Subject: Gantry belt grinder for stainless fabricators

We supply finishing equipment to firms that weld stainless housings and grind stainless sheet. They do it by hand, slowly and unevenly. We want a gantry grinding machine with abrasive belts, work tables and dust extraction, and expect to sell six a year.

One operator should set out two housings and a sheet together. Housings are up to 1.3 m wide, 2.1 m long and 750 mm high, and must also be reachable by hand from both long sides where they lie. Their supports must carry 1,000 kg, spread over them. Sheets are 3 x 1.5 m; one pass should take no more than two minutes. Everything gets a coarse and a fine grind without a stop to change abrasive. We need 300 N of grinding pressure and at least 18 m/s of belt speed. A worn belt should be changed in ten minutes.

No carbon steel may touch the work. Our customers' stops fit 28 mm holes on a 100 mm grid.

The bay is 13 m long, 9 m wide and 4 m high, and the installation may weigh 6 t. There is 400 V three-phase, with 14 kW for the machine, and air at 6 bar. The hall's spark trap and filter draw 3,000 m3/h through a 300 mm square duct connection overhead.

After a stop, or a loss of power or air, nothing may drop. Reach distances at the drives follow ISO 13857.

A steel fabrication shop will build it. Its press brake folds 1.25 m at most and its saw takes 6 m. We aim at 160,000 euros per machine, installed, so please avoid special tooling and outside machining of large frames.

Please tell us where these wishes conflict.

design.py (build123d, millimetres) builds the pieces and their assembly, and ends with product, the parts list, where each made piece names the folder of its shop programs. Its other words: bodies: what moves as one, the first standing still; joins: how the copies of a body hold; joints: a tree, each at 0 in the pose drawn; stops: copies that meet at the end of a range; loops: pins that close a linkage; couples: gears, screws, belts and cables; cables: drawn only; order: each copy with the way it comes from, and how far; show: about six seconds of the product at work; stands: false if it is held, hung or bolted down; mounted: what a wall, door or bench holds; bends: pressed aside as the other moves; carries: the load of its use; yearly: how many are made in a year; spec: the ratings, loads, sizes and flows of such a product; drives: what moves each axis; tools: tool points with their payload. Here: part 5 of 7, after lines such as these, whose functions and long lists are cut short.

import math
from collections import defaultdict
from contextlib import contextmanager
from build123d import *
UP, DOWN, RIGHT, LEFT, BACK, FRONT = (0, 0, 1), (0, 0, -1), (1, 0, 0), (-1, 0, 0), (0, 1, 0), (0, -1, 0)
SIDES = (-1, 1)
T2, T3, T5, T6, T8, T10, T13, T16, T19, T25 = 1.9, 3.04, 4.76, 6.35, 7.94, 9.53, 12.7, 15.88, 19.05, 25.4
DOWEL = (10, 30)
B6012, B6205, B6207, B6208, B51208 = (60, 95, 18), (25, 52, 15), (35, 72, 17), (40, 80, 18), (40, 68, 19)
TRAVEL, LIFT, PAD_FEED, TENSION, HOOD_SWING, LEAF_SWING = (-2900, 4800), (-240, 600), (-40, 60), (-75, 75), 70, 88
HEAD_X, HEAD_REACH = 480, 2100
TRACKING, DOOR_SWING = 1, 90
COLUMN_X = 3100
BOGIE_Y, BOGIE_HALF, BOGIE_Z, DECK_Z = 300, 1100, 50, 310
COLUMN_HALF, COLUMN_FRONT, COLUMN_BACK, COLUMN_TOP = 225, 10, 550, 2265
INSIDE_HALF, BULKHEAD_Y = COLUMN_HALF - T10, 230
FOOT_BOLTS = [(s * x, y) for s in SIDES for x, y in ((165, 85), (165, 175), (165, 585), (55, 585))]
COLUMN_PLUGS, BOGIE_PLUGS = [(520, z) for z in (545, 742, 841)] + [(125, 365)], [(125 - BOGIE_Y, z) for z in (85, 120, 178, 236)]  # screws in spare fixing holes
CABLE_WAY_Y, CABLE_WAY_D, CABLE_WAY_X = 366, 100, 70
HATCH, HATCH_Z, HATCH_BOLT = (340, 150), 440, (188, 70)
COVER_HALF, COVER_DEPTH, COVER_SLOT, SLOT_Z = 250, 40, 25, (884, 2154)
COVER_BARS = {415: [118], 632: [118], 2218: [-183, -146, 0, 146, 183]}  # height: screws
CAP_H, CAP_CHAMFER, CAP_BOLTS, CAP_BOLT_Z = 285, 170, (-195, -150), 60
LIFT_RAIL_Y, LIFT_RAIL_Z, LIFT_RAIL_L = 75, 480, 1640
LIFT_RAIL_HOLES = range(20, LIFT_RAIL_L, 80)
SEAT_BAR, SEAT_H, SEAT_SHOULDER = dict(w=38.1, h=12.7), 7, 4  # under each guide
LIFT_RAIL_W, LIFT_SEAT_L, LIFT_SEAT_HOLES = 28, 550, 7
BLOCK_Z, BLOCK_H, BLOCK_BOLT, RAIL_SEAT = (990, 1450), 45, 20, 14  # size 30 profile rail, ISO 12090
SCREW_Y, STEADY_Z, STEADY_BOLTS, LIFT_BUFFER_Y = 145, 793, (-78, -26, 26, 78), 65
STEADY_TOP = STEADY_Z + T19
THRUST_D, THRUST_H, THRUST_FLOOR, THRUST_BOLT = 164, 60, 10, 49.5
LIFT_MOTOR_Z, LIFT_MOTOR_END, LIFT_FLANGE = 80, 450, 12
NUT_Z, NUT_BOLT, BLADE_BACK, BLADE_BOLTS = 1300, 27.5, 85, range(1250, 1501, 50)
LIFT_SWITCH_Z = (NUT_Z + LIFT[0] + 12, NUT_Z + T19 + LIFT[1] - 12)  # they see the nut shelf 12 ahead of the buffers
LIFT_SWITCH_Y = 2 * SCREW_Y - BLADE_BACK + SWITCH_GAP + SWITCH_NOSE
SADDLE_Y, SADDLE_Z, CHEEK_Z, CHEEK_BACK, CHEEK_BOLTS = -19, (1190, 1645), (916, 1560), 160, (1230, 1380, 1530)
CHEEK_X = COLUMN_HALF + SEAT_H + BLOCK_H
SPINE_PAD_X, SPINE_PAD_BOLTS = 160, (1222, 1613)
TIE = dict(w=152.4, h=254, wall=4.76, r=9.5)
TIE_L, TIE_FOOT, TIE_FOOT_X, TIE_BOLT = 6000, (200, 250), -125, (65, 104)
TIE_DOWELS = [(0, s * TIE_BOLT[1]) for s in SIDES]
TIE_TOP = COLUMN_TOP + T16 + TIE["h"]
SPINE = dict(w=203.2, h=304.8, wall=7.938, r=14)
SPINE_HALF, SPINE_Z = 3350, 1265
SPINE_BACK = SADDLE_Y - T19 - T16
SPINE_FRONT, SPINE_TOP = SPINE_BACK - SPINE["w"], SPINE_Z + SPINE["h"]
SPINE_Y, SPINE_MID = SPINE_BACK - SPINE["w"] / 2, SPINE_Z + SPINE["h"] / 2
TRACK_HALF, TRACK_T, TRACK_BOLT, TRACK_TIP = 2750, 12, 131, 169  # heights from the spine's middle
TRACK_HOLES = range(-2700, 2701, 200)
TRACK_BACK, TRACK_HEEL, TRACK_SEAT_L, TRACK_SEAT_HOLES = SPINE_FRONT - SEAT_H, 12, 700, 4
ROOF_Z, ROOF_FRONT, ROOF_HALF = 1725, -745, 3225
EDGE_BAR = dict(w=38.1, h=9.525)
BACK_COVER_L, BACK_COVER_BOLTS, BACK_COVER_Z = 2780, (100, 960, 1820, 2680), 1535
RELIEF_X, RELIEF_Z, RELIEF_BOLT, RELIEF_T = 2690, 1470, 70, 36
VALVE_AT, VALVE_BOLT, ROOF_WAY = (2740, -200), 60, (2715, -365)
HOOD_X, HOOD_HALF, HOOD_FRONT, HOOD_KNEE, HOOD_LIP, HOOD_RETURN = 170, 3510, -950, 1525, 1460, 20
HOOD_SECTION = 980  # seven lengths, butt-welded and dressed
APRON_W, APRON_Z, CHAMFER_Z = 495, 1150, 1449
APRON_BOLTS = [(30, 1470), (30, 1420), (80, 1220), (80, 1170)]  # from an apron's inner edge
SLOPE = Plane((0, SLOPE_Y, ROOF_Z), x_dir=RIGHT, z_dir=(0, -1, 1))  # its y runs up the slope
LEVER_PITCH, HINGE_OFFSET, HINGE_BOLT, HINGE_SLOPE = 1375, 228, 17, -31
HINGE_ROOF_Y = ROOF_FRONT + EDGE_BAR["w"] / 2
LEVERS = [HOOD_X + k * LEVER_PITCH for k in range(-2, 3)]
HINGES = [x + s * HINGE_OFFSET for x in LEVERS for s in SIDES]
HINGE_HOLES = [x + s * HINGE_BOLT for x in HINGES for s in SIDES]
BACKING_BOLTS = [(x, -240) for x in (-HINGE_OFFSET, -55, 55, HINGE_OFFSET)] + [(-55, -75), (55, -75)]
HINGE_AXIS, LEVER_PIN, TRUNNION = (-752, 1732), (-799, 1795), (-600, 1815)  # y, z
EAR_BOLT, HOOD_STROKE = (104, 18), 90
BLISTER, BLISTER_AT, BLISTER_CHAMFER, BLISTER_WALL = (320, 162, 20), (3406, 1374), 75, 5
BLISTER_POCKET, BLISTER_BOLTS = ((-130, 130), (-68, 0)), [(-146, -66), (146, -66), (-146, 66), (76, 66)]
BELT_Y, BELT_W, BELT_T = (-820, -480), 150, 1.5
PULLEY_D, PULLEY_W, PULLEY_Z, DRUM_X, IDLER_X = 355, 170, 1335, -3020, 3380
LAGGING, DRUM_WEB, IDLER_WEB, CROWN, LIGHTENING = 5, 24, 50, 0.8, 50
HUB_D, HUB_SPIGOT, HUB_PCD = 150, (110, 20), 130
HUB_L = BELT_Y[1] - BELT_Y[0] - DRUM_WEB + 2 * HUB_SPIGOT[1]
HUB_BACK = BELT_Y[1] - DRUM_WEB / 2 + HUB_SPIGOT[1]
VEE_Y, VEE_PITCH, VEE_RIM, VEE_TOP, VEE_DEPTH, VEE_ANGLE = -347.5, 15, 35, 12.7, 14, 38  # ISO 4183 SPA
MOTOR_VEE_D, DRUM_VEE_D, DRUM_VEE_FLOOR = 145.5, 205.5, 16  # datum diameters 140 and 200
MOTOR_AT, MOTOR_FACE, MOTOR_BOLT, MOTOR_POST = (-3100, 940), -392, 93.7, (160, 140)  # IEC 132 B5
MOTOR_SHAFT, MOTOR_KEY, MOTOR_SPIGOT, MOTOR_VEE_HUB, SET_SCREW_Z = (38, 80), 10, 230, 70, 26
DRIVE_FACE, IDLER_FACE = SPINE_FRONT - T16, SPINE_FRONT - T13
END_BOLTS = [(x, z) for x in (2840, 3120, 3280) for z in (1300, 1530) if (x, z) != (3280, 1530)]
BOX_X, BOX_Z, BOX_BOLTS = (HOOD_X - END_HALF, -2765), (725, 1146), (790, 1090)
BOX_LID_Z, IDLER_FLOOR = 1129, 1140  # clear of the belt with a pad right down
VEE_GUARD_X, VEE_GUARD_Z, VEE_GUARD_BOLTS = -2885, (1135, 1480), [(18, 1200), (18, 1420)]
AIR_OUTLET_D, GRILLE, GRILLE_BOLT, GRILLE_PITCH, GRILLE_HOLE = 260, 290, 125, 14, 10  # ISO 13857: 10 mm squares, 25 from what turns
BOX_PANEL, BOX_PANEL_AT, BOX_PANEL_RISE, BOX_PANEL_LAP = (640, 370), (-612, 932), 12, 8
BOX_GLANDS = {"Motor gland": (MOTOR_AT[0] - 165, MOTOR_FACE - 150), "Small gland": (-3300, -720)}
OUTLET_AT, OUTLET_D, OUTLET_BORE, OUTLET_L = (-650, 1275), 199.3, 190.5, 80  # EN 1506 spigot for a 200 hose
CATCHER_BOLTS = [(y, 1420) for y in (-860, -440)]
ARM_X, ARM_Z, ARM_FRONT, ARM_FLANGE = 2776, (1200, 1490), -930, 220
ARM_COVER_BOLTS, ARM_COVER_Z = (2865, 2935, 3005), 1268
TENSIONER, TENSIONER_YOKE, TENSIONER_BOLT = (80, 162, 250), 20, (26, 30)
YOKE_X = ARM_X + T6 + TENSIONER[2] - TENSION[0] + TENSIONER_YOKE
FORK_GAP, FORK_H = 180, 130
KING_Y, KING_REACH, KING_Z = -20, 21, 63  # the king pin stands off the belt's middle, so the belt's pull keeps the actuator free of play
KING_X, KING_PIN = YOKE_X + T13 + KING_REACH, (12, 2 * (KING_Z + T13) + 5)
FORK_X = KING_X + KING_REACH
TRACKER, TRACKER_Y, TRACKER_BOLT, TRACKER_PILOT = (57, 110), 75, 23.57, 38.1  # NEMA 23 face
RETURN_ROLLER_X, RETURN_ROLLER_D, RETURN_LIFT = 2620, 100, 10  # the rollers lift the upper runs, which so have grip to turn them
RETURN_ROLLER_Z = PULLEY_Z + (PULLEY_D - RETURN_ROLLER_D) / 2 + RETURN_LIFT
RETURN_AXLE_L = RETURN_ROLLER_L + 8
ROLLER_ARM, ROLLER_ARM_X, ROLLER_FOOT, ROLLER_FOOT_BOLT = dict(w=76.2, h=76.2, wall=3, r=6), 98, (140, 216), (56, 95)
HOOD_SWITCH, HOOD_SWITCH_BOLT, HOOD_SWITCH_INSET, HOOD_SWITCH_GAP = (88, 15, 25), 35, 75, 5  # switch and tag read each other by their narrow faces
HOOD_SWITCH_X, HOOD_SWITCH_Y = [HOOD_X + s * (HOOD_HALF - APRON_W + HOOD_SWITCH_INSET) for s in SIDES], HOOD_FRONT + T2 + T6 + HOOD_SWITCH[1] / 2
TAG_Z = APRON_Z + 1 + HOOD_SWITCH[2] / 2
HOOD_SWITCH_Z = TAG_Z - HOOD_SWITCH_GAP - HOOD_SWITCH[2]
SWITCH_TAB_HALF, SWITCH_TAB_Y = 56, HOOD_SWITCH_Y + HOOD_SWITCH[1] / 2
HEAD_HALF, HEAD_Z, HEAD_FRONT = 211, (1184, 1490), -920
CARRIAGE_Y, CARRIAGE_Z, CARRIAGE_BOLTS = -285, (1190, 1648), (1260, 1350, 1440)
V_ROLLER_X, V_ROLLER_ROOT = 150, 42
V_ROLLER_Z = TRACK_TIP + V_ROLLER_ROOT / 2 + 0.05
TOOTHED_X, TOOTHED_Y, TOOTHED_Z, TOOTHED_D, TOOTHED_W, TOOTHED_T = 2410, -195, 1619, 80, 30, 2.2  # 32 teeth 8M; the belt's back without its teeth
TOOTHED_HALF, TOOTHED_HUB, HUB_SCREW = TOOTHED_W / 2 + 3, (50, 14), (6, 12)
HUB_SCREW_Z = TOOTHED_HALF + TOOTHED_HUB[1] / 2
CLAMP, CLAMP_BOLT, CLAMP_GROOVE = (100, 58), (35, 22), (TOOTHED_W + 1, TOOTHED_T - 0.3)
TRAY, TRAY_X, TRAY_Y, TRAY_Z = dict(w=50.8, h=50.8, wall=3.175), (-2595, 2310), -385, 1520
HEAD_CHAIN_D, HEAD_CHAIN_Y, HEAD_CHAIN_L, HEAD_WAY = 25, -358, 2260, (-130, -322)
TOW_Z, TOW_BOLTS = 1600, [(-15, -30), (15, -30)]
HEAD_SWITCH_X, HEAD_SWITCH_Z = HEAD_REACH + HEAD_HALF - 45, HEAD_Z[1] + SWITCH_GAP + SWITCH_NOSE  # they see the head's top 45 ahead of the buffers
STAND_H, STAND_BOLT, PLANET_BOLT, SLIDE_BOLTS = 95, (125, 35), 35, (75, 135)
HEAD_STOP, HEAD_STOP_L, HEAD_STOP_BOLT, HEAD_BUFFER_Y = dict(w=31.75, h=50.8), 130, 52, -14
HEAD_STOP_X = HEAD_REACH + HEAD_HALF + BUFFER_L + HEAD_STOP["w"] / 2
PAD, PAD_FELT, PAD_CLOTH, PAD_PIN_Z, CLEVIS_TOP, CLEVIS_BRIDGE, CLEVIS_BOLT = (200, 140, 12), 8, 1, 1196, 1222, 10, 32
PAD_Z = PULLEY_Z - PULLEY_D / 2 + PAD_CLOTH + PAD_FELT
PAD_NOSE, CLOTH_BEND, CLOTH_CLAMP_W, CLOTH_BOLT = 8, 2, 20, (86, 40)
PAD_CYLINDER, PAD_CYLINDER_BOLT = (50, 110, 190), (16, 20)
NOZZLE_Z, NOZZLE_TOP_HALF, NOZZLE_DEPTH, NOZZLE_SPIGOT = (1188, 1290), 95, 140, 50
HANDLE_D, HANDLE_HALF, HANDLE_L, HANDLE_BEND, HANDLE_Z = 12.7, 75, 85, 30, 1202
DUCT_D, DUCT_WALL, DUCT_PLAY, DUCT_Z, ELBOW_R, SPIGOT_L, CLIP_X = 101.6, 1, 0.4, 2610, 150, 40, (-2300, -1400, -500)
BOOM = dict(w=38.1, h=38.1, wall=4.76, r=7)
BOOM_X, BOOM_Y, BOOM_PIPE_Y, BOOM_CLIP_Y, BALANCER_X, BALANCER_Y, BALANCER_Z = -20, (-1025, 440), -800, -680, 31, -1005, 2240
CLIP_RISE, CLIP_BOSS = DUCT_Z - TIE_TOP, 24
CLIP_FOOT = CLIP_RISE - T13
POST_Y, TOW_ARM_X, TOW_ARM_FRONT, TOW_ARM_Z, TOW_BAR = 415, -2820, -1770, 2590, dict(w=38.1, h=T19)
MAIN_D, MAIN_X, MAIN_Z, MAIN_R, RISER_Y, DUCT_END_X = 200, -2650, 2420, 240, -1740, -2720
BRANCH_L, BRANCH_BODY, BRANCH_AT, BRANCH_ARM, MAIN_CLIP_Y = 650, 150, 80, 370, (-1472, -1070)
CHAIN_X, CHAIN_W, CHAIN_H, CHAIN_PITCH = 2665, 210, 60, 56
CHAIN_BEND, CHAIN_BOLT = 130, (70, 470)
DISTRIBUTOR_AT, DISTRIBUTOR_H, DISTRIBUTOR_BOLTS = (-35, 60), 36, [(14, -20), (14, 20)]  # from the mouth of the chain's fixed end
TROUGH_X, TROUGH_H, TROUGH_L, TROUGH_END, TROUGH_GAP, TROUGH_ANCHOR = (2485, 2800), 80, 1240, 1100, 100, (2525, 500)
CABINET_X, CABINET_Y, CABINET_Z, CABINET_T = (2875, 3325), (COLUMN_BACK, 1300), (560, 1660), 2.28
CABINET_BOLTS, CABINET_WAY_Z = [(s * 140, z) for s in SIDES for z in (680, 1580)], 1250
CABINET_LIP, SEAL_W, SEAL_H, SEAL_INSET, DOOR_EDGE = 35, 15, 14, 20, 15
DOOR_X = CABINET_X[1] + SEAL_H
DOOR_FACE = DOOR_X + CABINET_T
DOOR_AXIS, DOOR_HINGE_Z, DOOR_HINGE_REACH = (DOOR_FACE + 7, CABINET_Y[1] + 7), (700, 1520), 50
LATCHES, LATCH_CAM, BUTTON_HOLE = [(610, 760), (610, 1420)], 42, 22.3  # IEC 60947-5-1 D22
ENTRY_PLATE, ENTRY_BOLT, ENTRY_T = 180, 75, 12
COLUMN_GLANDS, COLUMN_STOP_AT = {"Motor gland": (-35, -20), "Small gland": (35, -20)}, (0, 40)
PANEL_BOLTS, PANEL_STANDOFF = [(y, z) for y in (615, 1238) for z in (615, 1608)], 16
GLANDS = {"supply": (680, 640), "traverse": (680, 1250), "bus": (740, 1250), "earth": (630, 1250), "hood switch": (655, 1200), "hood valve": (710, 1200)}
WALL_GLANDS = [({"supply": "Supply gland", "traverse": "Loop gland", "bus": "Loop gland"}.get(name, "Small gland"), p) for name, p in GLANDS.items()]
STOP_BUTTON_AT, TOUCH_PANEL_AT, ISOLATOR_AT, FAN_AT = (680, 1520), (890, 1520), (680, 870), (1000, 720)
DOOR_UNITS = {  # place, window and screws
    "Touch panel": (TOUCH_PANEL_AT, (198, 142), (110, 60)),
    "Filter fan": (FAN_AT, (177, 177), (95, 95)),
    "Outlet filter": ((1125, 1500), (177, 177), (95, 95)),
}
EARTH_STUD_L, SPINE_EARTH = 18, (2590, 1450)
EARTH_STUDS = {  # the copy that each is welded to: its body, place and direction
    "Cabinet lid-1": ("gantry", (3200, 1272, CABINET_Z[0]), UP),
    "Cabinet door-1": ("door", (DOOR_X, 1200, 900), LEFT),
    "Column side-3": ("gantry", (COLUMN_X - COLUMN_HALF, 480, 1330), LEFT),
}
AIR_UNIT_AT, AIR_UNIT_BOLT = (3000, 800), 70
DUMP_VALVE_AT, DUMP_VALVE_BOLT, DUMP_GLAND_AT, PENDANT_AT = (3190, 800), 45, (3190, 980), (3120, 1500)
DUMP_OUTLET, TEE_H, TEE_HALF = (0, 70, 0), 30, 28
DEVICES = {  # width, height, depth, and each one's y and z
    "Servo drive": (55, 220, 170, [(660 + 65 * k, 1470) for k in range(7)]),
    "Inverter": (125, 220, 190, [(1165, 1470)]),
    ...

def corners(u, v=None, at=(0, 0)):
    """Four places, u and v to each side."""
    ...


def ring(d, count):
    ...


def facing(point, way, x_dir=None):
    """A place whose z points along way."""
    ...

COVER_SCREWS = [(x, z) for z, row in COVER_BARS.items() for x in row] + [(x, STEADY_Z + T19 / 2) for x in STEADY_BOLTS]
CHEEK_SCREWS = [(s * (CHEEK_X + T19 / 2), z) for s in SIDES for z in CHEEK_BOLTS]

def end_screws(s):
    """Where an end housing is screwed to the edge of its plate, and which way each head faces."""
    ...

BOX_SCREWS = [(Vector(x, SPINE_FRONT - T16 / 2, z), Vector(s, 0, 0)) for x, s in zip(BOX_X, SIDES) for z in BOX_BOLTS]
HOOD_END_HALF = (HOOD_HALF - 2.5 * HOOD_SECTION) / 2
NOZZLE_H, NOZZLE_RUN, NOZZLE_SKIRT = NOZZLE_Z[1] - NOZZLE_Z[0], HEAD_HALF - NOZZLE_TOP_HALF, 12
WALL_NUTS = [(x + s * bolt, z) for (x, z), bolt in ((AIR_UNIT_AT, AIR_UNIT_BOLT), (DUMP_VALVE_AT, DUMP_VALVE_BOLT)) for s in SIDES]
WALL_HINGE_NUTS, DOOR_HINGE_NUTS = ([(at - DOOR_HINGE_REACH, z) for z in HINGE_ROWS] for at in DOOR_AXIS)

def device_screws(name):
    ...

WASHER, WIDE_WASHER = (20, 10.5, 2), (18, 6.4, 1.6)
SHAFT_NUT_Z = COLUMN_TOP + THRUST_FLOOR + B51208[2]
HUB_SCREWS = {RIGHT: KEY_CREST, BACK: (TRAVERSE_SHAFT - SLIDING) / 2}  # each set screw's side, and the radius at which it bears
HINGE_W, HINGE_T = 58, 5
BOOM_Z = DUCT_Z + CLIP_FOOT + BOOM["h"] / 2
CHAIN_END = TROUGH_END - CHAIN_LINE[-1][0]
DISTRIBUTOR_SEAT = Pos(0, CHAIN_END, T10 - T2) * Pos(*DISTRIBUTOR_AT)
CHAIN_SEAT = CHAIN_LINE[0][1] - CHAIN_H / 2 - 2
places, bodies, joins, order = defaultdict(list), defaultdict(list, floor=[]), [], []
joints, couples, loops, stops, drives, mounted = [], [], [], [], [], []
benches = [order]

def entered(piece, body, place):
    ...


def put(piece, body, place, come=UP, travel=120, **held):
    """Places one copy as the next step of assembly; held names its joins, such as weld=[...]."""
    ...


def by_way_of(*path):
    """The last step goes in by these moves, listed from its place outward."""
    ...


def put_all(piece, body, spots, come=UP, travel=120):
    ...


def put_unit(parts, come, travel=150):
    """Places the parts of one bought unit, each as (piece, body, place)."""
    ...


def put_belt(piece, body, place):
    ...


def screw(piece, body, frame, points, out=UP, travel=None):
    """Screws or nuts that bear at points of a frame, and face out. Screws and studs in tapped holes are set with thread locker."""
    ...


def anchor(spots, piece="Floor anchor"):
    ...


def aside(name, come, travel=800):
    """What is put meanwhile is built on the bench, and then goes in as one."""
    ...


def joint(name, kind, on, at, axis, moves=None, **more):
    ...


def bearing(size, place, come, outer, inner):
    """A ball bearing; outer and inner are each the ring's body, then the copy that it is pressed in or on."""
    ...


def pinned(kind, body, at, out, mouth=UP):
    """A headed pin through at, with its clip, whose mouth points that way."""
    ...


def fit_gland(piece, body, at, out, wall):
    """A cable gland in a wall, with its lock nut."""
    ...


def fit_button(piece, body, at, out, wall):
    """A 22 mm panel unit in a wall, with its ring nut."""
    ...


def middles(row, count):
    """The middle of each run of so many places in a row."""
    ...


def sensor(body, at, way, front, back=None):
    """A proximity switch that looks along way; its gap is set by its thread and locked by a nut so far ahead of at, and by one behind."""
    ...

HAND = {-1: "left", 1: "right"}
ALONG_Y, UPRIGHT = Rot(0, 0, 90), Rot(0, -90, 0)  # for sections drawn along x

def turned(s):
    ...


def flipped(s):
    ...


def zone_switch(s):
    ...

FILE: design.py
def build_column(s):
    base, spindle = Pos(s * COLUMN_X, 0), f"{HAND[s]} screw"
    axis = base * Pos(0, SCREW_Y)
    with aside(f"{HAND[s]} column", UP):
        foot = put("Column foot", "gantry", base * Pos(0, 0, DECK_Z))
        sides = [put("Column side", "gantry", base * Pos(k * (COLUMN_HALF - T10 / 2), 0), (k, 0, 0), weld=[foot]) for k in SIDES]
        bulkhead = put("Column bulkhead", "gantry", base * Pos(0, BULKHEAD_Y), FRONT, weld=sides)
        put("Column back", "gantry", base * Pos(0, COLUMN_BACK), BACK, weld=sides + [foot])
        top = put("Column top", "gantry", base * Pos(0, 0, COLUMN_TOP - T19 / 2) * flipped(s), weld=sides)
        steady = put("Steady bracket", "gantry", base * Pos(0, 0, STEADY_Z), FRONT, 250, weld=[bulkhead] + sides)
        for z in COVER_BARS:
            put("Cover bar", "gantry", base * Pos(0, T2 + T25 / 2, z), FRONT, weld=sides)
        for y in (T2 + T10 / 2, COLUMN_BACK - T2 - T10 / 2):
            put("Cap lug", "gantry", base * Pos(0, y, COLUMN_TOP) * turned(s), weld=[top])
        for k, side in zip(SIDES, sides):
            for z in middles(LIFT_RAIL_HOLES, LIFT_SEAT_HOLES):
                put("Rail seat", "gantry", base * facing((k * COLUMN_HALF, LIFT_RAIL_Y, LIFT_RAIL_Z + z), (k, 0, 0), (0, 0, -k)), (k, 0, 0), weld=[side])
        if s > 0:
            put("Chain bracket", "gantry", Pos(CHAIN_X, CHAIN_BOLT[1], CHAIN_SEAT), LEFT, weld=sides[:1])
    screw("Bolt M16x35", "gantry", base * Pos(0, 0, DECK_Z + T19), FOOT_BOLTS)
    hatch = base * Pos(0, COLUMN_BACK, HATCH_Z)
    put("Column hatch", "gantry", hatch, BACK)
    screw("Button screw M6x10", "gantry", hatch, [(x, T2, z) for x, z in corners(*HATCH_BOLT)], BACK)
    for k in SIDES:
        screw("Button screw M6x10", "gantry", base, [(k * COLUMN_HALF, *p) for p in COLUMN_PLUGS], (k, 0, 0))
        face = base * Pos(k * (COLUMN_HALF + SEAT_H), LIFT_RAIL_Y) * turned(k)
        put("Lift rail", "gantry", face * Pos(0, 0, LIFT_RAIL_Z), (k, 0, 0))
        screw("Cap screw M8x30", "gantry", face, [(RAIL_SEAT, 0, LIFT_RAIL_Z + z) for z in LIFT_RAIL_HOLES], RIGHT)
        for z in BLOCK_Z:
            put("Lift block", "beam", face * Pos(0, 0, z))
    for z in LIFT_SWITCH_Z:
        sensor("gantry", (s * COLUMN_X, LIFT_SWITCH_Y, z), FRONT, LIFT_SWITCH_Y - BULKHEAD_Y)
    sensor("gantry", zone_switch(s), FRONT, zone_switch(s).Y - BULKHEAD_Y)
    buffers = [put("Buffer", "gantry", base * facing((0, LIFT_BUFFER_Y, z), way), way) for z, way in ((STEADY_TOP, UP), (COLUMN_TOP - T19, DOWN))]
    bearing(6205, axis * Pos(0, 0, STEADY_TOP - B6205[2]), UP, ("gantry", steady), (spindle,))
    with aside(f"{HAND[s]} nut carrier", FRONT):
        blade = put("Lift blade", "beam", base)
        shelf = put("Nut shelf", "beam", axis * Pos(0, 0, NUT_Z), BACK, weld=[blade])
        put("Shelf back", "beam", base * Pos(0, BLADE_BACK, NUT_Z + T19), BACK, weld=[blade, shelf])
        put("Zone cam", "beam", base * Pos(0, 2 * SCREW_Y - BLADE_BACK), BACK, weld=[shelf])
        bronze = put("Lift nut", "beam", axis * Pos(0, 0, NUT_Z), DOWN)
        screw("Cap screw M8x30", "beam", axis * Pos(0, 0, NUT_Z - 16), corners(NUT_BOLT), DOWN)
    lead = put("Lift screw", spindle, axis)
    put("Thrust housing", "gantry", axis * Pos(0, 0, COLUMN_TOP))
    seat = axis * Pos(0, 0, COLUMN_TOP + THRUST_FLOOR)
    _, washer = put_unit([("Thrust seat ring", "gantry", seat), ("Thrust shaft ring", spindle, seat * Pos(0, 0, 13))], UP)
    joins.append([washer, lead, "press"])  # a push fit that the beam's weight holds under the shaft nut
    put("Shaft nut", spindle, axis * Pos(0, 0, SHAFT_NUT_Z))
    flange = axis * Pos(0, 0, COLUMN_TOP + THRUST_H)
    put_unit([("Lift gearmotor", "gantry", flange * turned(-s)), ("Lift output", spindle, flange)], UP)
    screw("Cap screw M10x90", "gantry", flange * Pos(0, 0, LIFT_FLANGE), corners(THRUST_BOLT))
    put("Lower cover", "gantry", base, FRONT)
    put("Upper cover", "gantry", base, FRONT)
    screw("Button screw M6x10", "gantry", base, [(x, 0, z) for x, z in COVER_SCREWS], FRONT)
    for k in SIDES:
        put("Saddle cheek", "beam", base * Pos(k * (CHEEK_X + T19 / 2), 0), (k, 0, 0))
        screw("Cap screw M8x30", "beam", base, [(k * (CHEEK_X + T19), *p) for z in BLOCK_Z for p in corners(BLOCK_BOLT, at=(LIFT_RAIL_Y, z))], (k, 0, 0))
    put("Saddle plate", "beam", base * Pos(0, SADDLE_Y), FRONT)
    put_all("Washer", "beam", [base * facing((x, SADDLE_Y - T19, z), FRONT) for x, z in CHEEK_SCREWS], FRONT)
    screw("Cap screw M10x40", "beam", base * Pos(0, SADDLE_Y - T19), [(x, -WASHER[2], z) for x, z in CHEEK_SCREWS] + [(0, 0, z) for z in BLADE_BOLTS], FRONT)
    joint(spindle, "hinge", "gantry", (s * COLUMN_X, SCREW_Y, COLUMN_TOP), UP)
    couples.append({"follows": spindle, "drive": "lift", "ratio": -360 / 7, "between": [lead, bronze], "unit": True})
    stops.extend({"joint": "lift", "at": at, "between": [blade, rubber]} for at, rubber in zip(LIFT, buffers))


def weld_arm(name, post, x, front, z, tie):
    plate = put("Post foot", "gantry", Pos(x, CABLE_WAY_Y, TIE_TOP), weld=[tie])
    upright = put(post, "gantry", Pos(x, POST_Y, TIE_TOP + T19) * UPRIGHT, weld=[plate])
    return put(name, "gantry", Pos(x, front, z + BOOM["h"] / 2) * ALONG_Y, weld=[upright])


def build_tie_beam():
    feet = [Pos(s * (COLUMN_X + TIE_FOOT_X), CABLE_WAY_Y, COLUMN_TOP) for s in SIDES]
    with aside("tie beam", UP):
        tie = put("Tie beam", "gantry", Pos(0, CABLE_WAY_Y, TIE_TOP - TIE["h"] / 2))
        for place in feet:
            put("Tie foot", "gantry", place, DOWN, weld=[tie])
        for x in CLIP_X:
            put("Clip boss", "gantry", Pos(x, CABLE_WAY_Y, TIE_TOP), weld=[tie])
        boom = weld_arm("Hose boom", "Boom post", BOOM_X, BOOM_Y[0], DUCT_Z + CLIP_RISE, tie)
        put("Clip boss", "gantry", Pos(BOOM_X, BOOM_CLIP_Y, DUCT_Z + CLIP_FOOT), DOWN, weld=[boom])
        put("Clip boss", "gantry", facing((BOOM_X + BOOM["w"] / 2, BALANCER_Y, BOOM_Z), RIGHT), RIGHT, weld=[boom])
        arm = weld_arm("Tow arm", "Tow post", TOW_ARM_X, TOW_ARM_FRONT, TOW_ARM_Z, tie)
        for y in MAIN_CLIP_Y:
            put("Tow bar", "gantry", Pos(MAIN_X, y, TOW_ARM_Z - TOW_BAR["h"] / 2), DOWN, weld=[arm])
        put("Tow finger", "gantry", Pos(TOW_ARM_X, RISER_Y, TOW_ARM_Z + BOOM["h"]) * UPRIGHT, weld=[arm])
    for s, place in zip(SIDES, feet):
        for p in TIE_DOWELS:
            put("Dowel", "gantry", place * Pos(*p, -DOWEL[1] / 2), press=[f"Column top-{1 + (s > 0)}"])
        screw("Cap screw M12x35", "gantry", place * Pos(0, 0, T16), corners(*TIE_BOLT))
        top = Pos(s * COLUMN_X, 0, COLUMN_TOP)
        with aside(f"{HAND[s]} cap", UP):
            wrap = put("Cap wrap", "gantry", top * Pos(0, COLUMN_BACK / 2) * turned(s))
            faces = [put("Cap face", "gantry", top * Pos(0, y) * turned(s), way, weld=[wrap]) for y, way in ((T2 / 2, FRONT), (COLUMN_BACK - T2 / 2, BACK))]
            put("Cap inner wall", "gantry", top * Pos(s * (T2 / 2 - COVER_HALF), 0), (-s, 0, 0), weld=faces)
        for y, way in ((0, FRONT), (COLUMN_BACK, BACK)):
            screw("Button screw M6x10", "gantry", top, [(s * x, y, CAP_BOLT_Z) for x in CAP_BOLTS], way)


def build_spine():
    pads = [s * COLUMN_X + k * SPINE_PAD_X for s in SIDES for k in SIDES]
    with aside("spine", FRONT):
        halves = [put("Left spine", "beam", Pos(0, SPINE_Y, SPINE_MID))]
        halves.append(put("Right spine", "beam", Pos(0, SPINE_Y, SPINE_MID), RIGHT, weld=halves))
        for s, half in zip(SIDES, halves):
            put("Thread plate", "beam", Pos(0, SPINE_FRONT + SPINE["wall"] + T16 / 2) * turned(s), (s, 0, 0), 800, weld=[half])
        for k in SIDES:
            for x in middles(TRACK_HOLES, TRACK_SEAT_HOLES):
                put("Track seat", "beam", facing((x, SPINE_FRONT, SPINE_MID + k * TRACK_BOLT), FRONT, (-k, 0, 0)), FRONT, weld=[halves[x > 0]] if x else halves)
        for x in pads:
            put("Spine pad", "beam", Pos(x, SPINE_BACK), BACK, weld=[halves[x > 0]])
        ribs = [put("Roof rib", "beam", Pos(x, 0), weld=[halves[x > 0]]) for x in LEVERS]
        for x, rib in zip(LEVERS, ribs):
            put("Rib flange", "beam", Pos(x, 0, ROOF_Z - T2 - T6), weld=[rib])
        hangers = [put("Tray hanger", "beam", Pos(x, TRAY_Y), DOWN, weld=[rib]) for x, rib in zip(LEVERS[:4], ribs)]
        put("Chain tray", "beam", Pos(0, TRAY_Y, TRAY_Z), DOWN, weld=hangers)
        for s, under in zip(SIDES, (ribs[:3], ribs[2:])):
            put("Edge bar", "beam", Pos(HOOD_X, HINGE_ROOF_Y, ROOF_Z - T2 - EDGE_BAR["h"] / 2) * turned(s), weld=under)
    screw("Cap screw M16x35", "beam", Location(), [(x, SPINE_BACK, z) for x in pads for z in SPINE_PAD_BOLTS], FRONT)
    for k in SIDES:
        z = SPINE_MID + k * TRACK_BOLT
        put("Head track", "beam", Pos(0, TRACK_BACK - TRACK_T / 2, z) * flipped(k))
        by_way_of((0, -15, 0), (2 * SPINE_HALF, 0, 0))
        screw("Button screw M8x30", "beam", Location(), [(x, TRACK_BACK - TRACK_T, z) for x in TRACK_HOLES], FRONT)


def build_pad(name, y):
    feed, swivel, eye = f"{name} pad", f"{name} pad swivel", (HEAD_X, y, PAD_PIN_Z)
    top = facing((HEAD_X, y, HEAD_Z[1] - T5), DOWN, RIGHT)
    with aside(feed, DOWN):
        ram = put_unit([("Pad cylinder", "head", top), ("Pad yoke", feed, top * Pos(0, 0, PAD_FEED[1]))], UP)
        put("Pad clevis", feed, Pos(*eye), DOWN)
        screw("Button screw M6x20", feed, Pos(HEAD_X, y, CLEVIS_TOP - CLEVIS_BRIDGE), [(0, s * CLEVIS_BOLT) for s in SIDES], DOWN)
        platen = Pos(HEAD_X, y, PAD_Z)
        pad = put("Pad body", swivel, platen, DOWN)
        pinned("Long", feed, eye, FRONT)
        put("Pad felt", swivel, platen, DOWN, glue=[pad])
        benches[-1].append({"put": [entered("Graphite cloth", swivel, platen)], "in_place": "wound"})
        put_all("Cloth clamp", swivel, [platen * Pos(s * CLOTH_BOLT[0], 0, PAD[2] + PAD_CLOTH) for s in SIDES])
        screw("Button screw M5x12", swivel, platen * Pos(0, 0, PAD[2] + PAD_CLOTH + T3), corners(*CLOTH_BOLT))
    screw("Button screw M6x16", "head", Pos(HEAD_X, y, HEAD_Z[1]), corners(*PAD_CYLINDER_BOLT))
    joint(feed, "slide", "head", (HEAD_X, y, PULLEY_Z), UP, range=PAD_FEED)
    joint(swivel, "hinge", feed, eye, BACK, range=(-5, 5), holds_by="load")
    drives.append({"joint": feed, "by": ram, "rated": 300, "peak": 400, "speed": 100})


def build_head():
    head = Pos(HEAD_X, 0)
    nozzle = head * Pos(0, HEAD_FRONT, NOZZLE_Z[0])
    with aside("carriage", RIGHT):
        put("Carriage plate", "head", head * Pos(0, CARRIAGE_Y))
        put_all("Head roller", "head", [head * facing((x, CARRIAGE_Y, z), BACK) for x, z in corners(V_ROLLER_X, V_ROLLER_Z, at=(0, SPINE_MID))], BACK)
        tow = head * Pos(0, CARRIAGE_Y - T16, TOW_Z)
        put("Chain tow", "head", tow, FRONT)
        screw("Button screw M6x16", "head", tow, [(x, -T3, z) for x, z in TOW_BOLTS], FRONT)
    with aside("head", FRONT):
        housing = put("Head housing", "head", head)
        front = put("Head front", "head", head * Pos(0, HEAD_FRONT), FRONT, weld=[housing])
        top = put("Nozzle top", "head", nozzle, FRONT, weld=[front])
        wall = put("Nozzle wall", "head", nozzle, DOWN, weld=[top])
        put("Nozzle spigot", "head", nozzle * Pos(0, -NOZZLE_DEPTH / 2, NOZZLE_H), weld=[top])
        grip = head * Pos(0, HEAD_FRONT - NOZZLE_DEPTH, HANDLE_Z)
        put("Head handle", "head", grip, FRONT, 160, weld=[wall, front])
        put("Grommet", "head", head * Pos(*HEAD_WAY, HEAD_Z[1]), press=[housing])
        for name, y in zip(("front", "rear"), BELT_Y):
            build_pad(name, y)
    for s in SIDES:
        screw("Button screw M8x20", "head", head, [(s * HEAD_HALF, CARRIAGE_Y - T16 / 2, z) for z in CARRIAGE_BOLTS], (s, 0, 0))
        stop = Pos(s * HEAD_STOP_X, SPINE_FRONT - HEAD_STOP["h"] / 2, SPINE_MID)
        put("Head stop", "beam", stop, FRONT)
        screw("Cap screw M8x60", "beam", stop, [(0, -HEAD_STOP["h"] / 2, k * HEAD_STOP_BOLT) for k in SIDES], FRONT)
        rubber = put("Buffer", "beam", stop * facing((-s * HEAD_STOP["w"] / 2, HEAD_BUFFER_Y, 0), (-s, 0, 0)), (-s, 0, 0))
        sensor("beam", (s * HEAD_SWITCH_X, HEAD_CHAIN_Y, HEAD_SWITCH_Z), DOWN, HEAD_SWITCH_Z - TRAY_Z, HEAD_SWITCH_Z - TRAY_Z - TRAY["wall"])
        stops.append({"joint": "traverse", "at": s * HEAD_REACH - HEAD_X, "between": [housing, rubber]})


def build_traverse_drive():
    stand, slide = Pos(TOOTHED_X, TOOTHED_Y, SPINE_TOP), Pos(-TOOTHED_X, TOOTHED_Y, SPINE_TOP)
    driving, idling = Pos(TOOTHED_X, TOOTHED_Y, TOOTHED_Z), Pos(-TOOTHED_X, TOOTHED_Y, TOOTHED_Z)
    with aside("traverse drive", UP):
        put("Traverse stand", "beam", stand)
        flange = stand * Pos(0, 0, STAND_H)
        motor = put_unit([("Traverse gearmotor", "beam", flange), ("Traverse output", "traverse pulley", flange * turned(-1))], UP)
        screw("Cap screw M8x20", "beam", flange * Pos(0, 0, -T8), corners(PLANET_BOLT), DOWN)
        hub = driving * turned(-1)  # the set screws face the stand's open sides
        pulley = put("Traverse pulley", "traverse pulley", hub, DOWN)
        for way, radius in HUB_SCREWS.items():
            screw("Set screw M6x12", "traverse pulley", hub * Pos(0, 0, HUB_SCREW_Z), [Vector(way) * (radius + HUB_SCREW[1])], way)
    screw("Cap screw M8x16", "beam", stand, [(STAND_BOLT[0], s * STAND_BOLT[1], T8) for s in SIDES])
    put("Idler slide", "beam", slide, travel=60)
    screw("Cap screw M8x20", "beam", slide, [(x, 0, T13) for x in SLIDE_BOLTS])
    _, idler = put_unit([("Traverse idler stud", "beam", idling), ("Traverse idler", "traverse idler", idling)], UP)
    belt = put_belt("Traverse belt", "beam", Pos(0, TOOTHED_Y, TOOTHED_Z))
    clamp = put("Clamp block", "head", facing((HEAD_X, CARRIAGE_Y, TOOTHED_Z), BACK, RIGHT))
    put("Clamp plate", "head", facing((HEAD_X, TOOTHED_Y - TOOTHED_D / 2, TOOTHED_Z), BACK, RIGHT))
    screw("Cap screw M6x75", "head", Location(), [(x, CARRIAGE_Y - T16, z) for x, z in corners(*CLAMP_BOLT, at=(HEAD_X, TOOTHED_Z))], FRONT)
    joint("traverse pulley", "hinge", "beam", driving.position, UP)
    joint("traverse idler", "hinge", "beam", idling.position, UP)
    couples.append({"follows": "traverse pulley", "drive": "traverse", "ratio": 360 / 256, "between": [pulley, clamp], "belt": belt})
    couples.append({"follows": "traverse idler", "drive": "traverse pulley", "between": [idler, pulley], "belt": belt})
    drives.append({"joint": "traverse", "by": motor, "rated": 530, "peak": 1500, "speed": 1000})


def build_belt_drive():
    motor, drum = facing((MOTOR_AT[0], MOTOR_FACE, MOTOR_AT[1]), BACK, RIGHT), facing((DRUM_X, 0, PULLEY_Z), FRONT, RIGHT)
    along = lambda y: drum * Pos(0, 0, -y)
    with aside("belt drive", FRONT):
        plate = put("Drive plate", "beam", Location())
        axle = put("Drum axle", "beam", along(DRIVE_FACE), FRONT, weld=[plate])
        put_all("Motor post", "beam", [motor * Pos(*p, T13) for p in corners(*MOTOR_POST)], FRONT)
        screw("Cap screw M12x35", "beam", motor * Pos(0, 0, SPINE_FRONT - MOTOR_FACE), corners(*MOTOR_POST))
        grille = Pos(MOTOR_AT[0], SPINE_FRONT, MOTOR_AT[1])
        put("Motor grille", "beam", grille, BACK)
        screw("Button screw M6x10", "beam", grille, [(x, T2, z) for x, z in corners(GRILLE_BOLT)], BACK)
    screw("Cap screw M12x40", "beam", Location(), [(-x, DRIVE_FACE, z) for x, z in END_BOLTS], FRONT)
    with aside("belt motor", FRONT):
        unit = put_unit([("Belt motor", "beam", motor), ("Belt motor rotor", "belt motor", motor)], UP)
        put("Motor plate", "beam", motor, BACK)
        screw("Cap screw M12x45", "beam", motor * Pos(0, 0, T13), corners(MOTOR_BOLT))
        for k in SIDES:
            screw("Lock nut M12", "beam", motor * Pos(0, k * MOTOR_BOLT, -14), [(s * MOTOR_BOLT, 0) for s in SIDES], DOWN)
            by_way_of((0, -20, 0), (0, 0, -150 * k))
        sheave = motor * Pos(0, 0, VEE_Y - MOTOR_FACE)
        small = put("Motor vee pulley", "belt motor", sheave, BACK)
        screw("Set screw M8x12", "belt motor", sheave, [(MOTOR_SHAFT[0] / 2 + 3 + 12, 0, SET_SCREW_Z)], RIGHT)
    screw("Bolt M12x35", "beam", motor, corners(*MOTOR_POST), DOWN)
    with aside("drum", FRONT):
        hub = put("Drum hub", "drum", along(HUB_BACK))
        bearing(6012, along(HUB_BACK), BACK, ("drum", hub), ("beam",))
        bearing(6208, along(HUB_BACK - HUB_L + B6208[2]), FRONT, ("drum", hub), ("beam",))
        pulleys = [put("Drive pulley", "drum", along(y), way) for y, way in zip(BELT_Y, (FRONT, BACK))]
        treads = [put("Pulley lagging", "drum", along(y + PULLEY_W / 2), way, glue=[pulley]) for y, way, pulley in zip(BELT_Y, (FRONT, BACK), pulleys)]
        large = put("Drum vee pulley", "drum", along(VEE_Y), BACK)
        screw("Cap screw M8x40", "drum", along(BELT_Y[0] - DRUM_WEB / 2), ring(HUB_PCD, 6))
        screw("Cap screw M8x55", "drum", along(BELT_Y[1] + DRUM_WEB / 2 + DRUM_VEE_FLOOR), ring(HUB_PCD, 6), DOWN)
    put("Axle washer", "beam", along(HUB_BACK - HUB_L), FRONT)
    screw("Cap screw M12x30", "beam", along(HUB_BACK - HUB_L - 8), [(0, 0)])
    run = (DRUM_X - MOTOR_AT[0], 0, PULLEY_Z - MOTOR_AT[1])
    belts = [put_belt("Vee belt", "beam", facing((MOTOR_AT[0], VEE_Y + s * VEE_PITCH / 2, MOTOR_AT[1]), BACK, run)) for s in SIDES]
    joint("belt motor", "hinge", "beam", motor.position, BACK)
    joint("drum", "hinge", "beam", (DRUM_X, sum(BELT_Y) / 2, PULLEY_Z), BACK)
    couples.append({"follows": "drum", "drive": "belt motor", "between": [large, small], "belt": belts[0]})
    drives.append({"joint": "belt motor", "by": unit, "rated": 49, "peak": 74, "speed": 9200})
    return treads

def build_idler(name, y):
    """A tension cylinder with its idler, whose fork an actuator steers while the belt runs."""
    slide, fork, rod, wheel = f"{name} tension", f"{name} tracking", f"{name} tracking rod", f"{name} idler"
    foot, hub = facing((ARM_X + T6, y, PULLEY_Z), RIGHT, BACK), facing((IDLER_X, y, PULLEY_Z), BACK, RIGHT)
    king, eye, face = Vector(KING_X, y + KING_Y, PULLEY_Z), (KING_X, y + TRACKER_Y, PULLEY_Z), facing((YOKE_X, y + TRACKER_Y, PULLEY_Z), RIGHT, UP)
    with aside(slide, RIGHT):
        ram = put_unit([("Tension cylinder", "beam", foot), ("Tension yoke", slide, foot * Pos(0, 0, -TENSION[0]))], UP)
        with aside(f"{name} yoke plate", RIGHT):
            plate = put("Yoke plate", slide, Pos(YOKE_X, y, PULLEY_Z))
            for s in SIDES:
                put("King lug", slide, Pos(king) * Pos(0, 0, s * (KING_Z + (T5 + T13) / 2)), RIGHT, weld=[plate])
        screw("Bolt M10x30", slide, Location(), [(YOKE_X + T13, *p) for p in corners(*TENSIONER_BOLT, at=(y, PULLEY_Z))], RIGHT)
        tracker = put_unit([("Tracking actuator", slide, face), ("Tracking rod", rod, face)], LEFT)
        screw("Cap screw M5x20", slide, face * Pos(0, 0, T13), corners(TRACKER_BOLT))
        with aside(f"{name} fork", RIGHT):
            back = put("Fork back", fork, Pos(FORK_X, y, PULLEY_Z))
            put("Steering lug", fork, Pos(eye), LEFT, weld=[back])
            for s in SIDES:
                put("King lug", fork, Pos(king) * Pos(0, 0, s * (KING_Z - (T5 + T13) / 2)) * turned(-1), LEFT, weld=[back])
                put("Fork leg", fork, Pos(IDLER_X, y + s * (FORK_GAP + T10) / 2, PULLEY_Z), (0, s, 0), weld=[back])
        put_all("Hinge washer", slide, [Pos(king) * Pos(0, 0, s * KING_Z - 2.25) for s in SIDES], FRONT)
        pinned("King", slide, king, UP, BACK)
        pinned("Short", rod, eye, UP, FRONT)
        with aside(wheel, RIGHT):
            idler = put("Idler pulley", wheel, hub)
            for s in SIDES:
                bearing(6207, hub * flipped(s) * Pos(0, 0, IDLER_WEB / 2 - B6207[2]), (0, s, 0), (wheel, idler), (fork,))
            put("Idler axle", fork, hub, FRONT)
            for s in SIDES:
                put("Idler spacer", fork, hub * flipped(s) * Pos(0, 0, IDLER_WEB / 2), (0, s, 0))
        for s in SIDES:
            screw("Bolt M12x30", fork, hub * flipped(s), [(0, 0, FORK_GAP / 2 + T10)])
    screw("Button screw M10x25", "beam", foot * Pos(0, 0, -T6), corners(*TENSIONER_BOLT), DOWN)
    joint(slide, "slide", "beam", (YOKE_X, y, PULLEY_Z), RIGHT, range=TENSION)
    joint(fork, "hinge", slide, king, UP, range=(-TRACKING, TRACKING))
    joint(rod, "slide", slide, face.position, RIGHT, range=(-2, 2))
    joint(wheel, "hinge", fork, hub.position, BACK)
    loops.append({"between": [fork, rod], "at": list(eye), "axis": UP, "type": "slot", "along": BACK})
    drives.append({"joint": slide, "by": ram, "rated": 1200, "peak": 1870, "speed": 30})
    drives.append({"joint": fork, "by": tracker, "rated": 85, "peak": 85, "speed": 1})  # 900 N on an arm of 95
    return idler


def build_tensioners(treads):
    with aside("tension arm", FRONT):
        plate = put("Idler plate", "beam", Location())
        put("Tension arm", "beam", Pos(ARM_X, 0), FRONT, weld=[plate])
    screw("Cap screw M12x35", "beam", Location(), [(x, IDLER_FACE, z) for x, z in END_BOLTS], FRONT)
    idlers = [build_idler(name, y) for name, y in zip(("front", "rear"), BELT_Y)]
    spacers = [(x, ARM_FRONT + T3, ARM_COVER_Z) for x in ARM_COVER_BOLTS]
    put_all("Cover spacer", "beam", [facing(p, BACK) for p in spacers], FRONT)
    put("Arm cover", "beam", Pos(0, ARM_FRONT), FRONT)
    screw("Cap screw M6x80", "beam", Pos(0, -T3), spacers, FRONT)
    rollers = []
    for s in SIDES:
        root = Pos(s * (RETURN_ROLLER_X - ROLLER_ARM_X), 0)
        with aside(f"{HAND[s]} roller arm", FRONT):
            foot = put("Roller foot", "beam", root * Pos(0, SPINE_FRONT, SPINE_MID))
            arm = put("Roller arm", "beam", root * Pos(0, ARM_FRONT, RETURN_ROLLER_Z) * ALONG_Y, FRONT, weld=[foot])
            for k in SIDES:
                put("Roller lug", "beam", Pos(s * RETURN_ROLLER_X, (sum(BELT_Y) + k * (RETURN_AXLE_L + T8)) / 2, RETURN_ROLLER_Z) * turned(s), (s, 0, 0), weld=[arm])
        by_way_of((0, -60, 0), (0, 0, -30), (0, -800, 0))
        screw("Cap screw M8x25", "beam", root * Pos(0, SPINE_FRONT - T16, SPINE_MID), [(x, 0, z) for x, z in corners(*ROLLER_FOOT_BOLT)], FRONT)
        middle, body = facing((s * RETURN_ROLLER_X, sum(BELT_Y) / 2, RETURN_ROLLER_Z), FRONT), f"{HAND[s]} return roller"
        rollers.append(put_unit([("Return axle", "beam", middle), ("Return roller", body, middle)], DOWN)[1])
        for k in SIDES:
            screw("Bolt M10x30", "beam", middle * flipped(k), [(0, 0, RETURN_AXLE_L / 2 + T8)])
        joint(body, "hinge", "beam", middle.position, BACK)
    for name, y, tread, idler in list(zip(("front", "rear"), BELT_Y, treads, idlers))[::-1]:
        belt = put_belt("Abrasive belt", "beam", Pos(0, y))
        couples.append({"follows": f"{name} idler", "drive": "drum", "between": [idler, tread], "belt": belt})
    couples.extend({"follows": f"{HAND[s]} return roller", "drive": "drum", "between": [roller, tread], "belt": belt} for s, roller in zip(SIDES, rollers))


def build_covers():
    guard = Pos(VEE_GUARD_X, DRIVE_FACE)
    put("Vee guard", "beam", guard)
    by_way_of((0, -2, 0), (0, 0, 160))
    screw("Bolt M6x12", "beam", guard, [(x, -T3, z) for x, z in VEE_GUARD_BOLTS], FRONT)
    with aside("motor box", FRONT):
        box = put("Motor box", "beam", Location())
        put("Motor box front", "beam", Pos(0, HOOD_FRONT), FRONT, weld=[box])
        halves = []
        for s in SIDES:
            halves.append(put("Box panel", "beam", facing((BOX_X[1], *BOX_PANEL_AT), RIGHT, BACK) * turned(s), RIGHT, weld=[box] + halves))
        lid = put("Motor box lid", "beam", Pos(0, 0, BOX_LID_Z), weld=[box])
        put("Switch tab", "beam", Pos(HOOD_SWITCH_X[0], SWITCH_TAB_Y, HOOD_SWITCH_Z), weld=[lid])
        for piece, p in BOX_GLANDS.items():
            fit_gland(piece, "beam", (*p, BOX_Z[0]), DOWN, T2)
    with aside("drive housing", LEFT):
        wall = put("Drive housing", "beam", Location())
        put("Outlet spigot", "beam", facing((BOX_X[0], *OUTLET_AT), LEFT), LEFT, weld=[wall])
        put("Spark catcher", "beam", Pos(BOX_X[0] + T2, 0, CATCHER_BOLTS[0][1]), RIGHT)
        screw("Button screw M6x16", "beam", Location(), [(BOX_X[0], *p) for p in CATCHER_BOLTS], LEFT)
        screw("Lock nut M6", "beam", Location(), [(BOX_X[0] + T2 + T3, *p) for p in CATCHER_BOLTS], RIGHT)
    with aside("idler housing", RIGHT):
        wall = put("Idler housing", "beam", Location())
        put("Switch tab", "beam", Pos(HOOD_SWITCH_X[1], SWITCH_TAB_Y, HOOD_SWITCH_Z), DOWN, weld=[wall])
    for at, way in BOX_SCREWS + end_screws(-1) + end_screws(1):
        screw("Button screw M6x10", "beam", Location(), [at], way)
    for x in HOOD_SWITCH_X:
        switch = Pos(x, HOOD_SWITCH_Y, HOOD_SWITCH_Z)
        put("Hood switch", "beam", switch, FRONT)
        screw("Cap screw M4x20", "beam", switch, [(s * HOOD_SWITCH_BOLT, -HOOD_SWITCH[1] / 2) for s in SIDES], FRONT)
    for s in SIDES:
        put("Back cover", "beam", Pos(0, SPINE_BACK + T2 / 2) * turned(s), BACK)
        screw("Button screw M6x10", "beam", Location(), [(s * x, SPINE_BACK + T2, BACK_COVER_Z) for x in BACK_COVER_BOLTS], BACK)
    put("Left roof", "beam", Pos(0, 0, ROOF_Z - T2))
    valve = Pos(*VALVE_AT, ROOF_Z)
    with aside("right roof", UP):
        sheet = put("Right roof", "beam", Pos(0, 0, ROOF_Z - T2))
        for s in SIDES:
            put("Clinch nut", "beam", valve * facing((0, s * VALVE_BOLT, -T2), DOWN), DOWN, press=[sheet])
    put("Valve terminal", "beam", valve)
    screw("Button screw M6x16", "beam", valve, [(0, s * VALVE_BOLT, 6) for s in SIDES])


def build_hood():
    slope = SLOPE.location
    with aside("hood", FRONT):
        lengths = [("Hood left end", HOOD_X - HOOD_HALF + HOOD_END_HALF)]
        lengths += [(f"Hood {name}", HOOD_X + k * HOOD_SECTION) for k, name in enumerate(("outer left", "inner left", "middle", "inner right", "outer right"), -2)]
        lengths += [("Hood right end", HOOD_X + HOOD_HALF - HOOD_END_HALF)]
        skin = []
        for piece, x in lengths:
            skin.append(put(piece, "hood", Pos(x, 0), RIGHT, weld=skin[-1:]))
        for x, sheet in zip(LEVERS, (skin[0], *skin[2:5], skin[6])):
            put("Hood lever", "hood", Pos(x, 0), SLOPE.z_dir, weld=[sheet])
        for s, sheets in zip(SIDES, (skin[:4], skin[3:])):  # stitch welds
            put("Edge bar", "hood", slope * Pos(HOOD_X, HINGE_SLOPE, -T2 - EDGE_BAR["h"] / 2) * turned(s), -SLOPE.z_dir, weld=sheets)
        put_all("Lever backing", "hood", [slope * Pos(x, 0, -T2) for x in LEVERS], -SLOPE.z_dir)
        screw("Button screw M5x8", "hood", slope, [(x + u, v) for x in LEVERS for u, v in BACKING_BOLTS])
        for s in SIDES:
            apron, bolts = Pos(HOOD_X + s * (HOOD_HALF - APRON_W), HOOD_FRONT), [(s * x, 0, z) for x, z in APRON_BOLTS]
            put("Apron stiffener", "hood", apron * Pos(0, T2 + T6 / 2) * turned(s), BACK)
            screw("Button screw M6x8", "hood", apron, bolts, FRONT)
            tag = Pos(HOOD_SWITCH_X[s > 0], HOOD_SWITCH_Y, TAG_Z)
            put("Switch actuator", "hood", tag, BACK)
            screw("Cap screw M4x20", "hood", tag, [(k * HOOD_SWITCH_BOLT, HOOD_SWITCH[1] / 2) for k in SIDES], BACK)
        cover = Pos(BLISTER_AT[0], HOOD_FRONT, BLISTER_AT[1])
        put("Axle cover", "hood", cover, FRONT)
        screw("Button screw M5x10", "hood", cover, [(x, T2, z) for x, z in BLISTER_BOLTS], BACK)
    for x in HINGES:
        put_unit([("Fixed hinge leaf", "beam", Pos(x, *HINGE_AXIS)), ("Moving hinge leaf", "hood", slope * Pos(x, 0))], UP)
    screw("Button screw M6x16", "beam", Location(), [(x, HINGE_ROOF_Y, ROOF_Z + HINGE_T) for x in HINGE_HOLES])
    screw("Button screw M6x16", "hood", slope, [(x, HINGE_SLOPE, HINGE_T) for x in HINGE_HOLES])
    joint("hood", "hinge", "beam", (HOOD_X, *HINGE_AXIS), LEFT, range=(0, HOOD_SWING))
    aim = (Vector(0, *LEVER_PIN) - Vector(0, *TRUNNION)).normalized()
    for k, x in enumerate(LEVERS, 1):
        case, rod, pivot = f"hood cylinder {k}", f"hood rod {k}", facing((x, *TRUNNION), aim, RIGHT)
        put_unit([("Hood cylinder", case, pivot), ("Hood rod", rod, pivot)], UP)
        for s in SIDES:
            put("Trunnion ear", "beam", Pos(x, TRUNNION[0], ROOF_Z) * turned(s), (s, 0, 0))
        screw("Button screw M6x16", "beam", Pos(x, TRUNNION[0], ROOF_Z + T5), corners(*EAR_BOLT))
        pinned("Short", rod, (x, *LEVER_PIN), RIGHT)
        joint(case, "hinge", "beam", pivot.position, RIGHT)
        joint(rod, "slide", case, pivot.position, aim, range=(-HOOD_STROKE, 0))
        loops.append({"between": [rod, "hood"], "at": [x, *LEVER_PIN], "axis": RIGHT})
    drives.append({"joint": "hood", "by": ["Hood cylinder-3", "Hood rod-3"], "rated": 170, "peak": 185, "speed": 30})


def earth_stud(host):
    body, at, way = EARTH_STUDS[host]
    put("Earth stud", body, facing(at, way), way, weld=[host])


def on_gland_plate(p):
    return Vector(p[0] - COLUMN_X, COLUMN_BACK + T3, CABINET_WAY_Z + p[1])


def build_door(shell):
    latches = {name: facing((DOOR_X, *at), RIGHT, DOWN) for name, at in zip(("lower latch", "upper latch"), LATCHES)}
    with aside("door", RIGHT):
        door = put("Cabinet door", "door", Pos(DOOR_X, 0))
        earth_stud(door)
        for p in DOOR_HINGE_NUTS:
            put("Clinch nut", "door", facing((DOOR_X, *p), LEFT), LEFT, press=[door])
        put("Door seal", "door", Pos(DOOR_X, 0), LEFT, glue=[door])
        fit_button("Stop button", "door", (DOOR_FACE, *STOP_BUTTON_AT), RIGHT, CABINET_T)
        put("Ring nut", "door", facing((DOOR_X, *ISOLATOR_AT), LEFT), LEFT, 60)
        for piece, (at, _, bolts) in DOOR_UNITS.items():
            seat = Pos(DOOR_FACE, *at)
            put(piece, "door", seat, RIGHT)
            screw("Cap screw M4x16", "door", seat, [(6, *p) for p in corners(*bolts)], RIGHT)
            screw("Lock nut M4", "door", seat, [(-CABINET_T, *p) for p in corners(*bolts)], LEFT)
        cams = [put_unit([("Latch housing", "door", seat), ("Latch cam", name, seat)], LEFT)[1] for name, seat in latches.items()]
        put_all("Ring nut", "door", [seat * Pos(0, 0, CABINET_T) for seat in latches.values()], RIGHT)
    by_way_of((0, LATCH_CAM / 2, 0), (800, 0, 0))
    put("Isolator handle", "door", facing((DOOR_FACE, *ISOLATOR_AT), RIGHT), RIGHT, 400)
    for z in DOOR_HINGE_Z:
        leaves = put_unit([("Wall hinge leaf", "gantry", Pos(*DOOR_AXIS, z)), ("Door hinge leaf", "door", Pos(*DOOR_AXIS, z))], BACK)
    screw("Button screw M6x12", "gantry", Location(), [(x, CABINET_Y[1] + HINGE_T, z) for x, z in WALL_HINGE_NUTS], BACK)
    screw("Button screw M6x12", "door", Location(), [(DOOR_FACE + HINGE_T, *p) for p in DOOR_HINGE_NUTS], RIGHT)
    joint("door", "hinge", "gantry", (*DOOR_AXIS, sum(DOOR_HINGE_Z) / 2), UP, range=(0, DOOR_SWING), after=dict.fromkeys(latches, 90), holds_by=[cams[0], shell])
    stops.append({"joint": "door", "at": DOOR_SWING, "between": leaves[::-1]})
    for (name, seat), cam in zip(latches.items(), cams):  # the seal's push holds each cam on the cabinet's lip
        joint(name, "hinge", "door", seat.position, RIGHT, range=(0, 90), holds_by=[cam, shell])


def build_cabinet():
    (x0, x1), inside, rear = CABINET_X, CABINET_X[0] + CABINET_T, CABINET_Y[1]
    face = inside + PANEL_STANDOFF + T5
    with aside("cabinet", BACK):
        shell = put("Cabinet shell", "gantry", Location())
        sills = [put("Cabinet sill", "gantry", Pos(x1, 0, z), RIGHT, weld=[shell]) for z in (CABINET_Z[0], CABINET_Z[1] - CABINET_LIP)]
        with aside("cabinet floor", DOWN):
            earth_stud(put("Cabinet lid", "gantry", Pos(0, 0, CABINET_Z[0] - CABINET_T), weld=[shell, sills[0]]))
        put("Cabinet lid", "gantry", Pos(0, 0, CABINET_Z[1]), weld=[shell, sills[1]])
        for x, z in WALL_NUTS + WALL_HINGE_NUTS:
            put("Clinch nut", "gantry", facing((x, rear - CABINET_T, z), FRONT), press=[shell])
            by_way_of((0, -300, 0), (500, 0, 0))
        for piece, p in WALL_GLANDS:
            fit_gland(piece, "gantry", (x0, *p), LEFT, CABINET_T)
        fit_gland("Small gland", "gantry", (DUMP_GLAND_AT[0], rear, DUMP_GLAND_AT[1]), BACK, CABINET_T)
    screw("Button screw M6x10", "gantry", Pos(COLUMN_X, COLUMN_BACK + CABINET_T), [(x, 0, z) for x, z in CABINET_BOLTS], BACK)
    entry, outlet = Pos(COLUMN_X, COLUMN_BACK + CABINET_T, CABINET_WAY_Z), Pos(-COLUMN_X, COLUMN_BACK, CABINET_WAY_Z)
    put("Entry plate", "gantry", entry, BACK)
    screw("Button screw M6x20", "gantry", entry, [(x, ENTRY_T, z) for x, z in corners(ENTRY_BOLT)], BACK)
    with aside("gland plate", BACK):
        put("Gland plate", "gantry", outlet)
        for piece, p in COLUMN_GLANDS.items():
            fit_gland(piece, "gantry", on_gland_plate(p), BACK, T3)
        fit_button("Stop button", "gantry", on_gland_plate(COLUMN_STOP_AT), BACK, T3)
    screw("Button screw M6x10", "gantry", outlet, [(x, T3, z) for x, z in corners(ENTRY_BOLT)], BACK)
    put_all("Panel spacer", "gantry", [facing((inside, *p), RIGHT) for p in PANEL_BOLTS], RIGHT)
    with aside("mounting panel", RIGHT):
        plate = put("Mounting panel", "gantry", Pos(inside + PANEL_STANDOFF, 0))
        for p in GLANDS.values():
            put("Grommet", "gantry", facing((face, *p), RIGHT), RIGHT, press=[plate])
        for name, (*_, spots) in DEVICES.items():
            put_all(name, "gantry", [Pos(face, *p) for p in spots], RIGHT)
        screw("Button screw M5x8", "gantry", Location(), [(face + 3, *p) for name in DEVICES for p in device_screws(name)], RIGHT)
    screw("Button screw M5x25", "gantry", Location(), [(x0, *p) for p in PANEL_BOLTS], LEFT)
    build_door(shell)
    for piece, (x, z) in (("Air unit", AIR_UNIT_AT), ("Dump valve", DUMP_VALVE_AT)):
        put(piece, "gantry", Pos(x, rear, z), BACK)
    screw("Button screw M6x12", "gantry", Location(), [(x, rear + 4, z) for x, z in WALL_NUTS], BACK)
    put("Air tee", "gantry", places["Dump valve"][0] * facing(DUMP_OUTLET, BACK, UP), BACK)
    put("Radio pendant", "gantry", Pos(PENDANT_AT[0], rear, PENDANT_AT[1]), BACK, magnet=[shell])
    earth_stud("Column side-3")
    put("Earth screw", "beam", facing((SPINE_EARTH[0], SPINE_BACK, SPINE_EARTH[1]), BACK), BACK)
    relief = Pos(RELIEF_X, SPINE_BACK, RELIEF_Z)
    put("Cable clamp", "beam", relief, BACK)
    screw("Cap screw M6x45", "beam", relief, [(s * RELIEF_BOLT, RELIEF_T, 0) for s in SIDES], BACK)
    start = TROUGH_END - 20 - CHAIN_END
    mounted.append(put("Chain lower run", "floor", Pos(CHAIN_X, start, T2)))
    anchor([Pos(CHAIN_X + s * CHAIN_BOLT[0], start + CHAIN_END + 60, T10) for s in SIDES])
    seat = places["Chain lower run"][0] * DISTRIBUTOR_SEAT
    put("Air distributor", "floor", seat)
    screw("Cap screw M6x45", "floor", seat * Pos(0, 0, DISTRIBUTOR_H), DISTRIBUTOR_BOLTS)
    put("Chain upper run", "gantry", Pos(CHAIN_X, 0))
    screw("Cap screw M8x20", "gantry", Pos(CHAIN_X, CHAIN_BOLT[1], CHAIN_SEAT + 10), [(s * CHAIN_BOLT[0], 0) for s in SIDES])


HOSE_WAY = Vector(math.cos(math.radians(40)), 0, -math.sin(math.radians(40)))  # the head hose leaves its bend so
BOOM_BEND = Vector(BOOM_X, BOOM_PIPE_Y, DUCT_Z) + HOSE_WAY * ELBOW_R
BRANCH = Vector(MAIN_X, RISER_Y + MAIN_R, MAIN_Z)
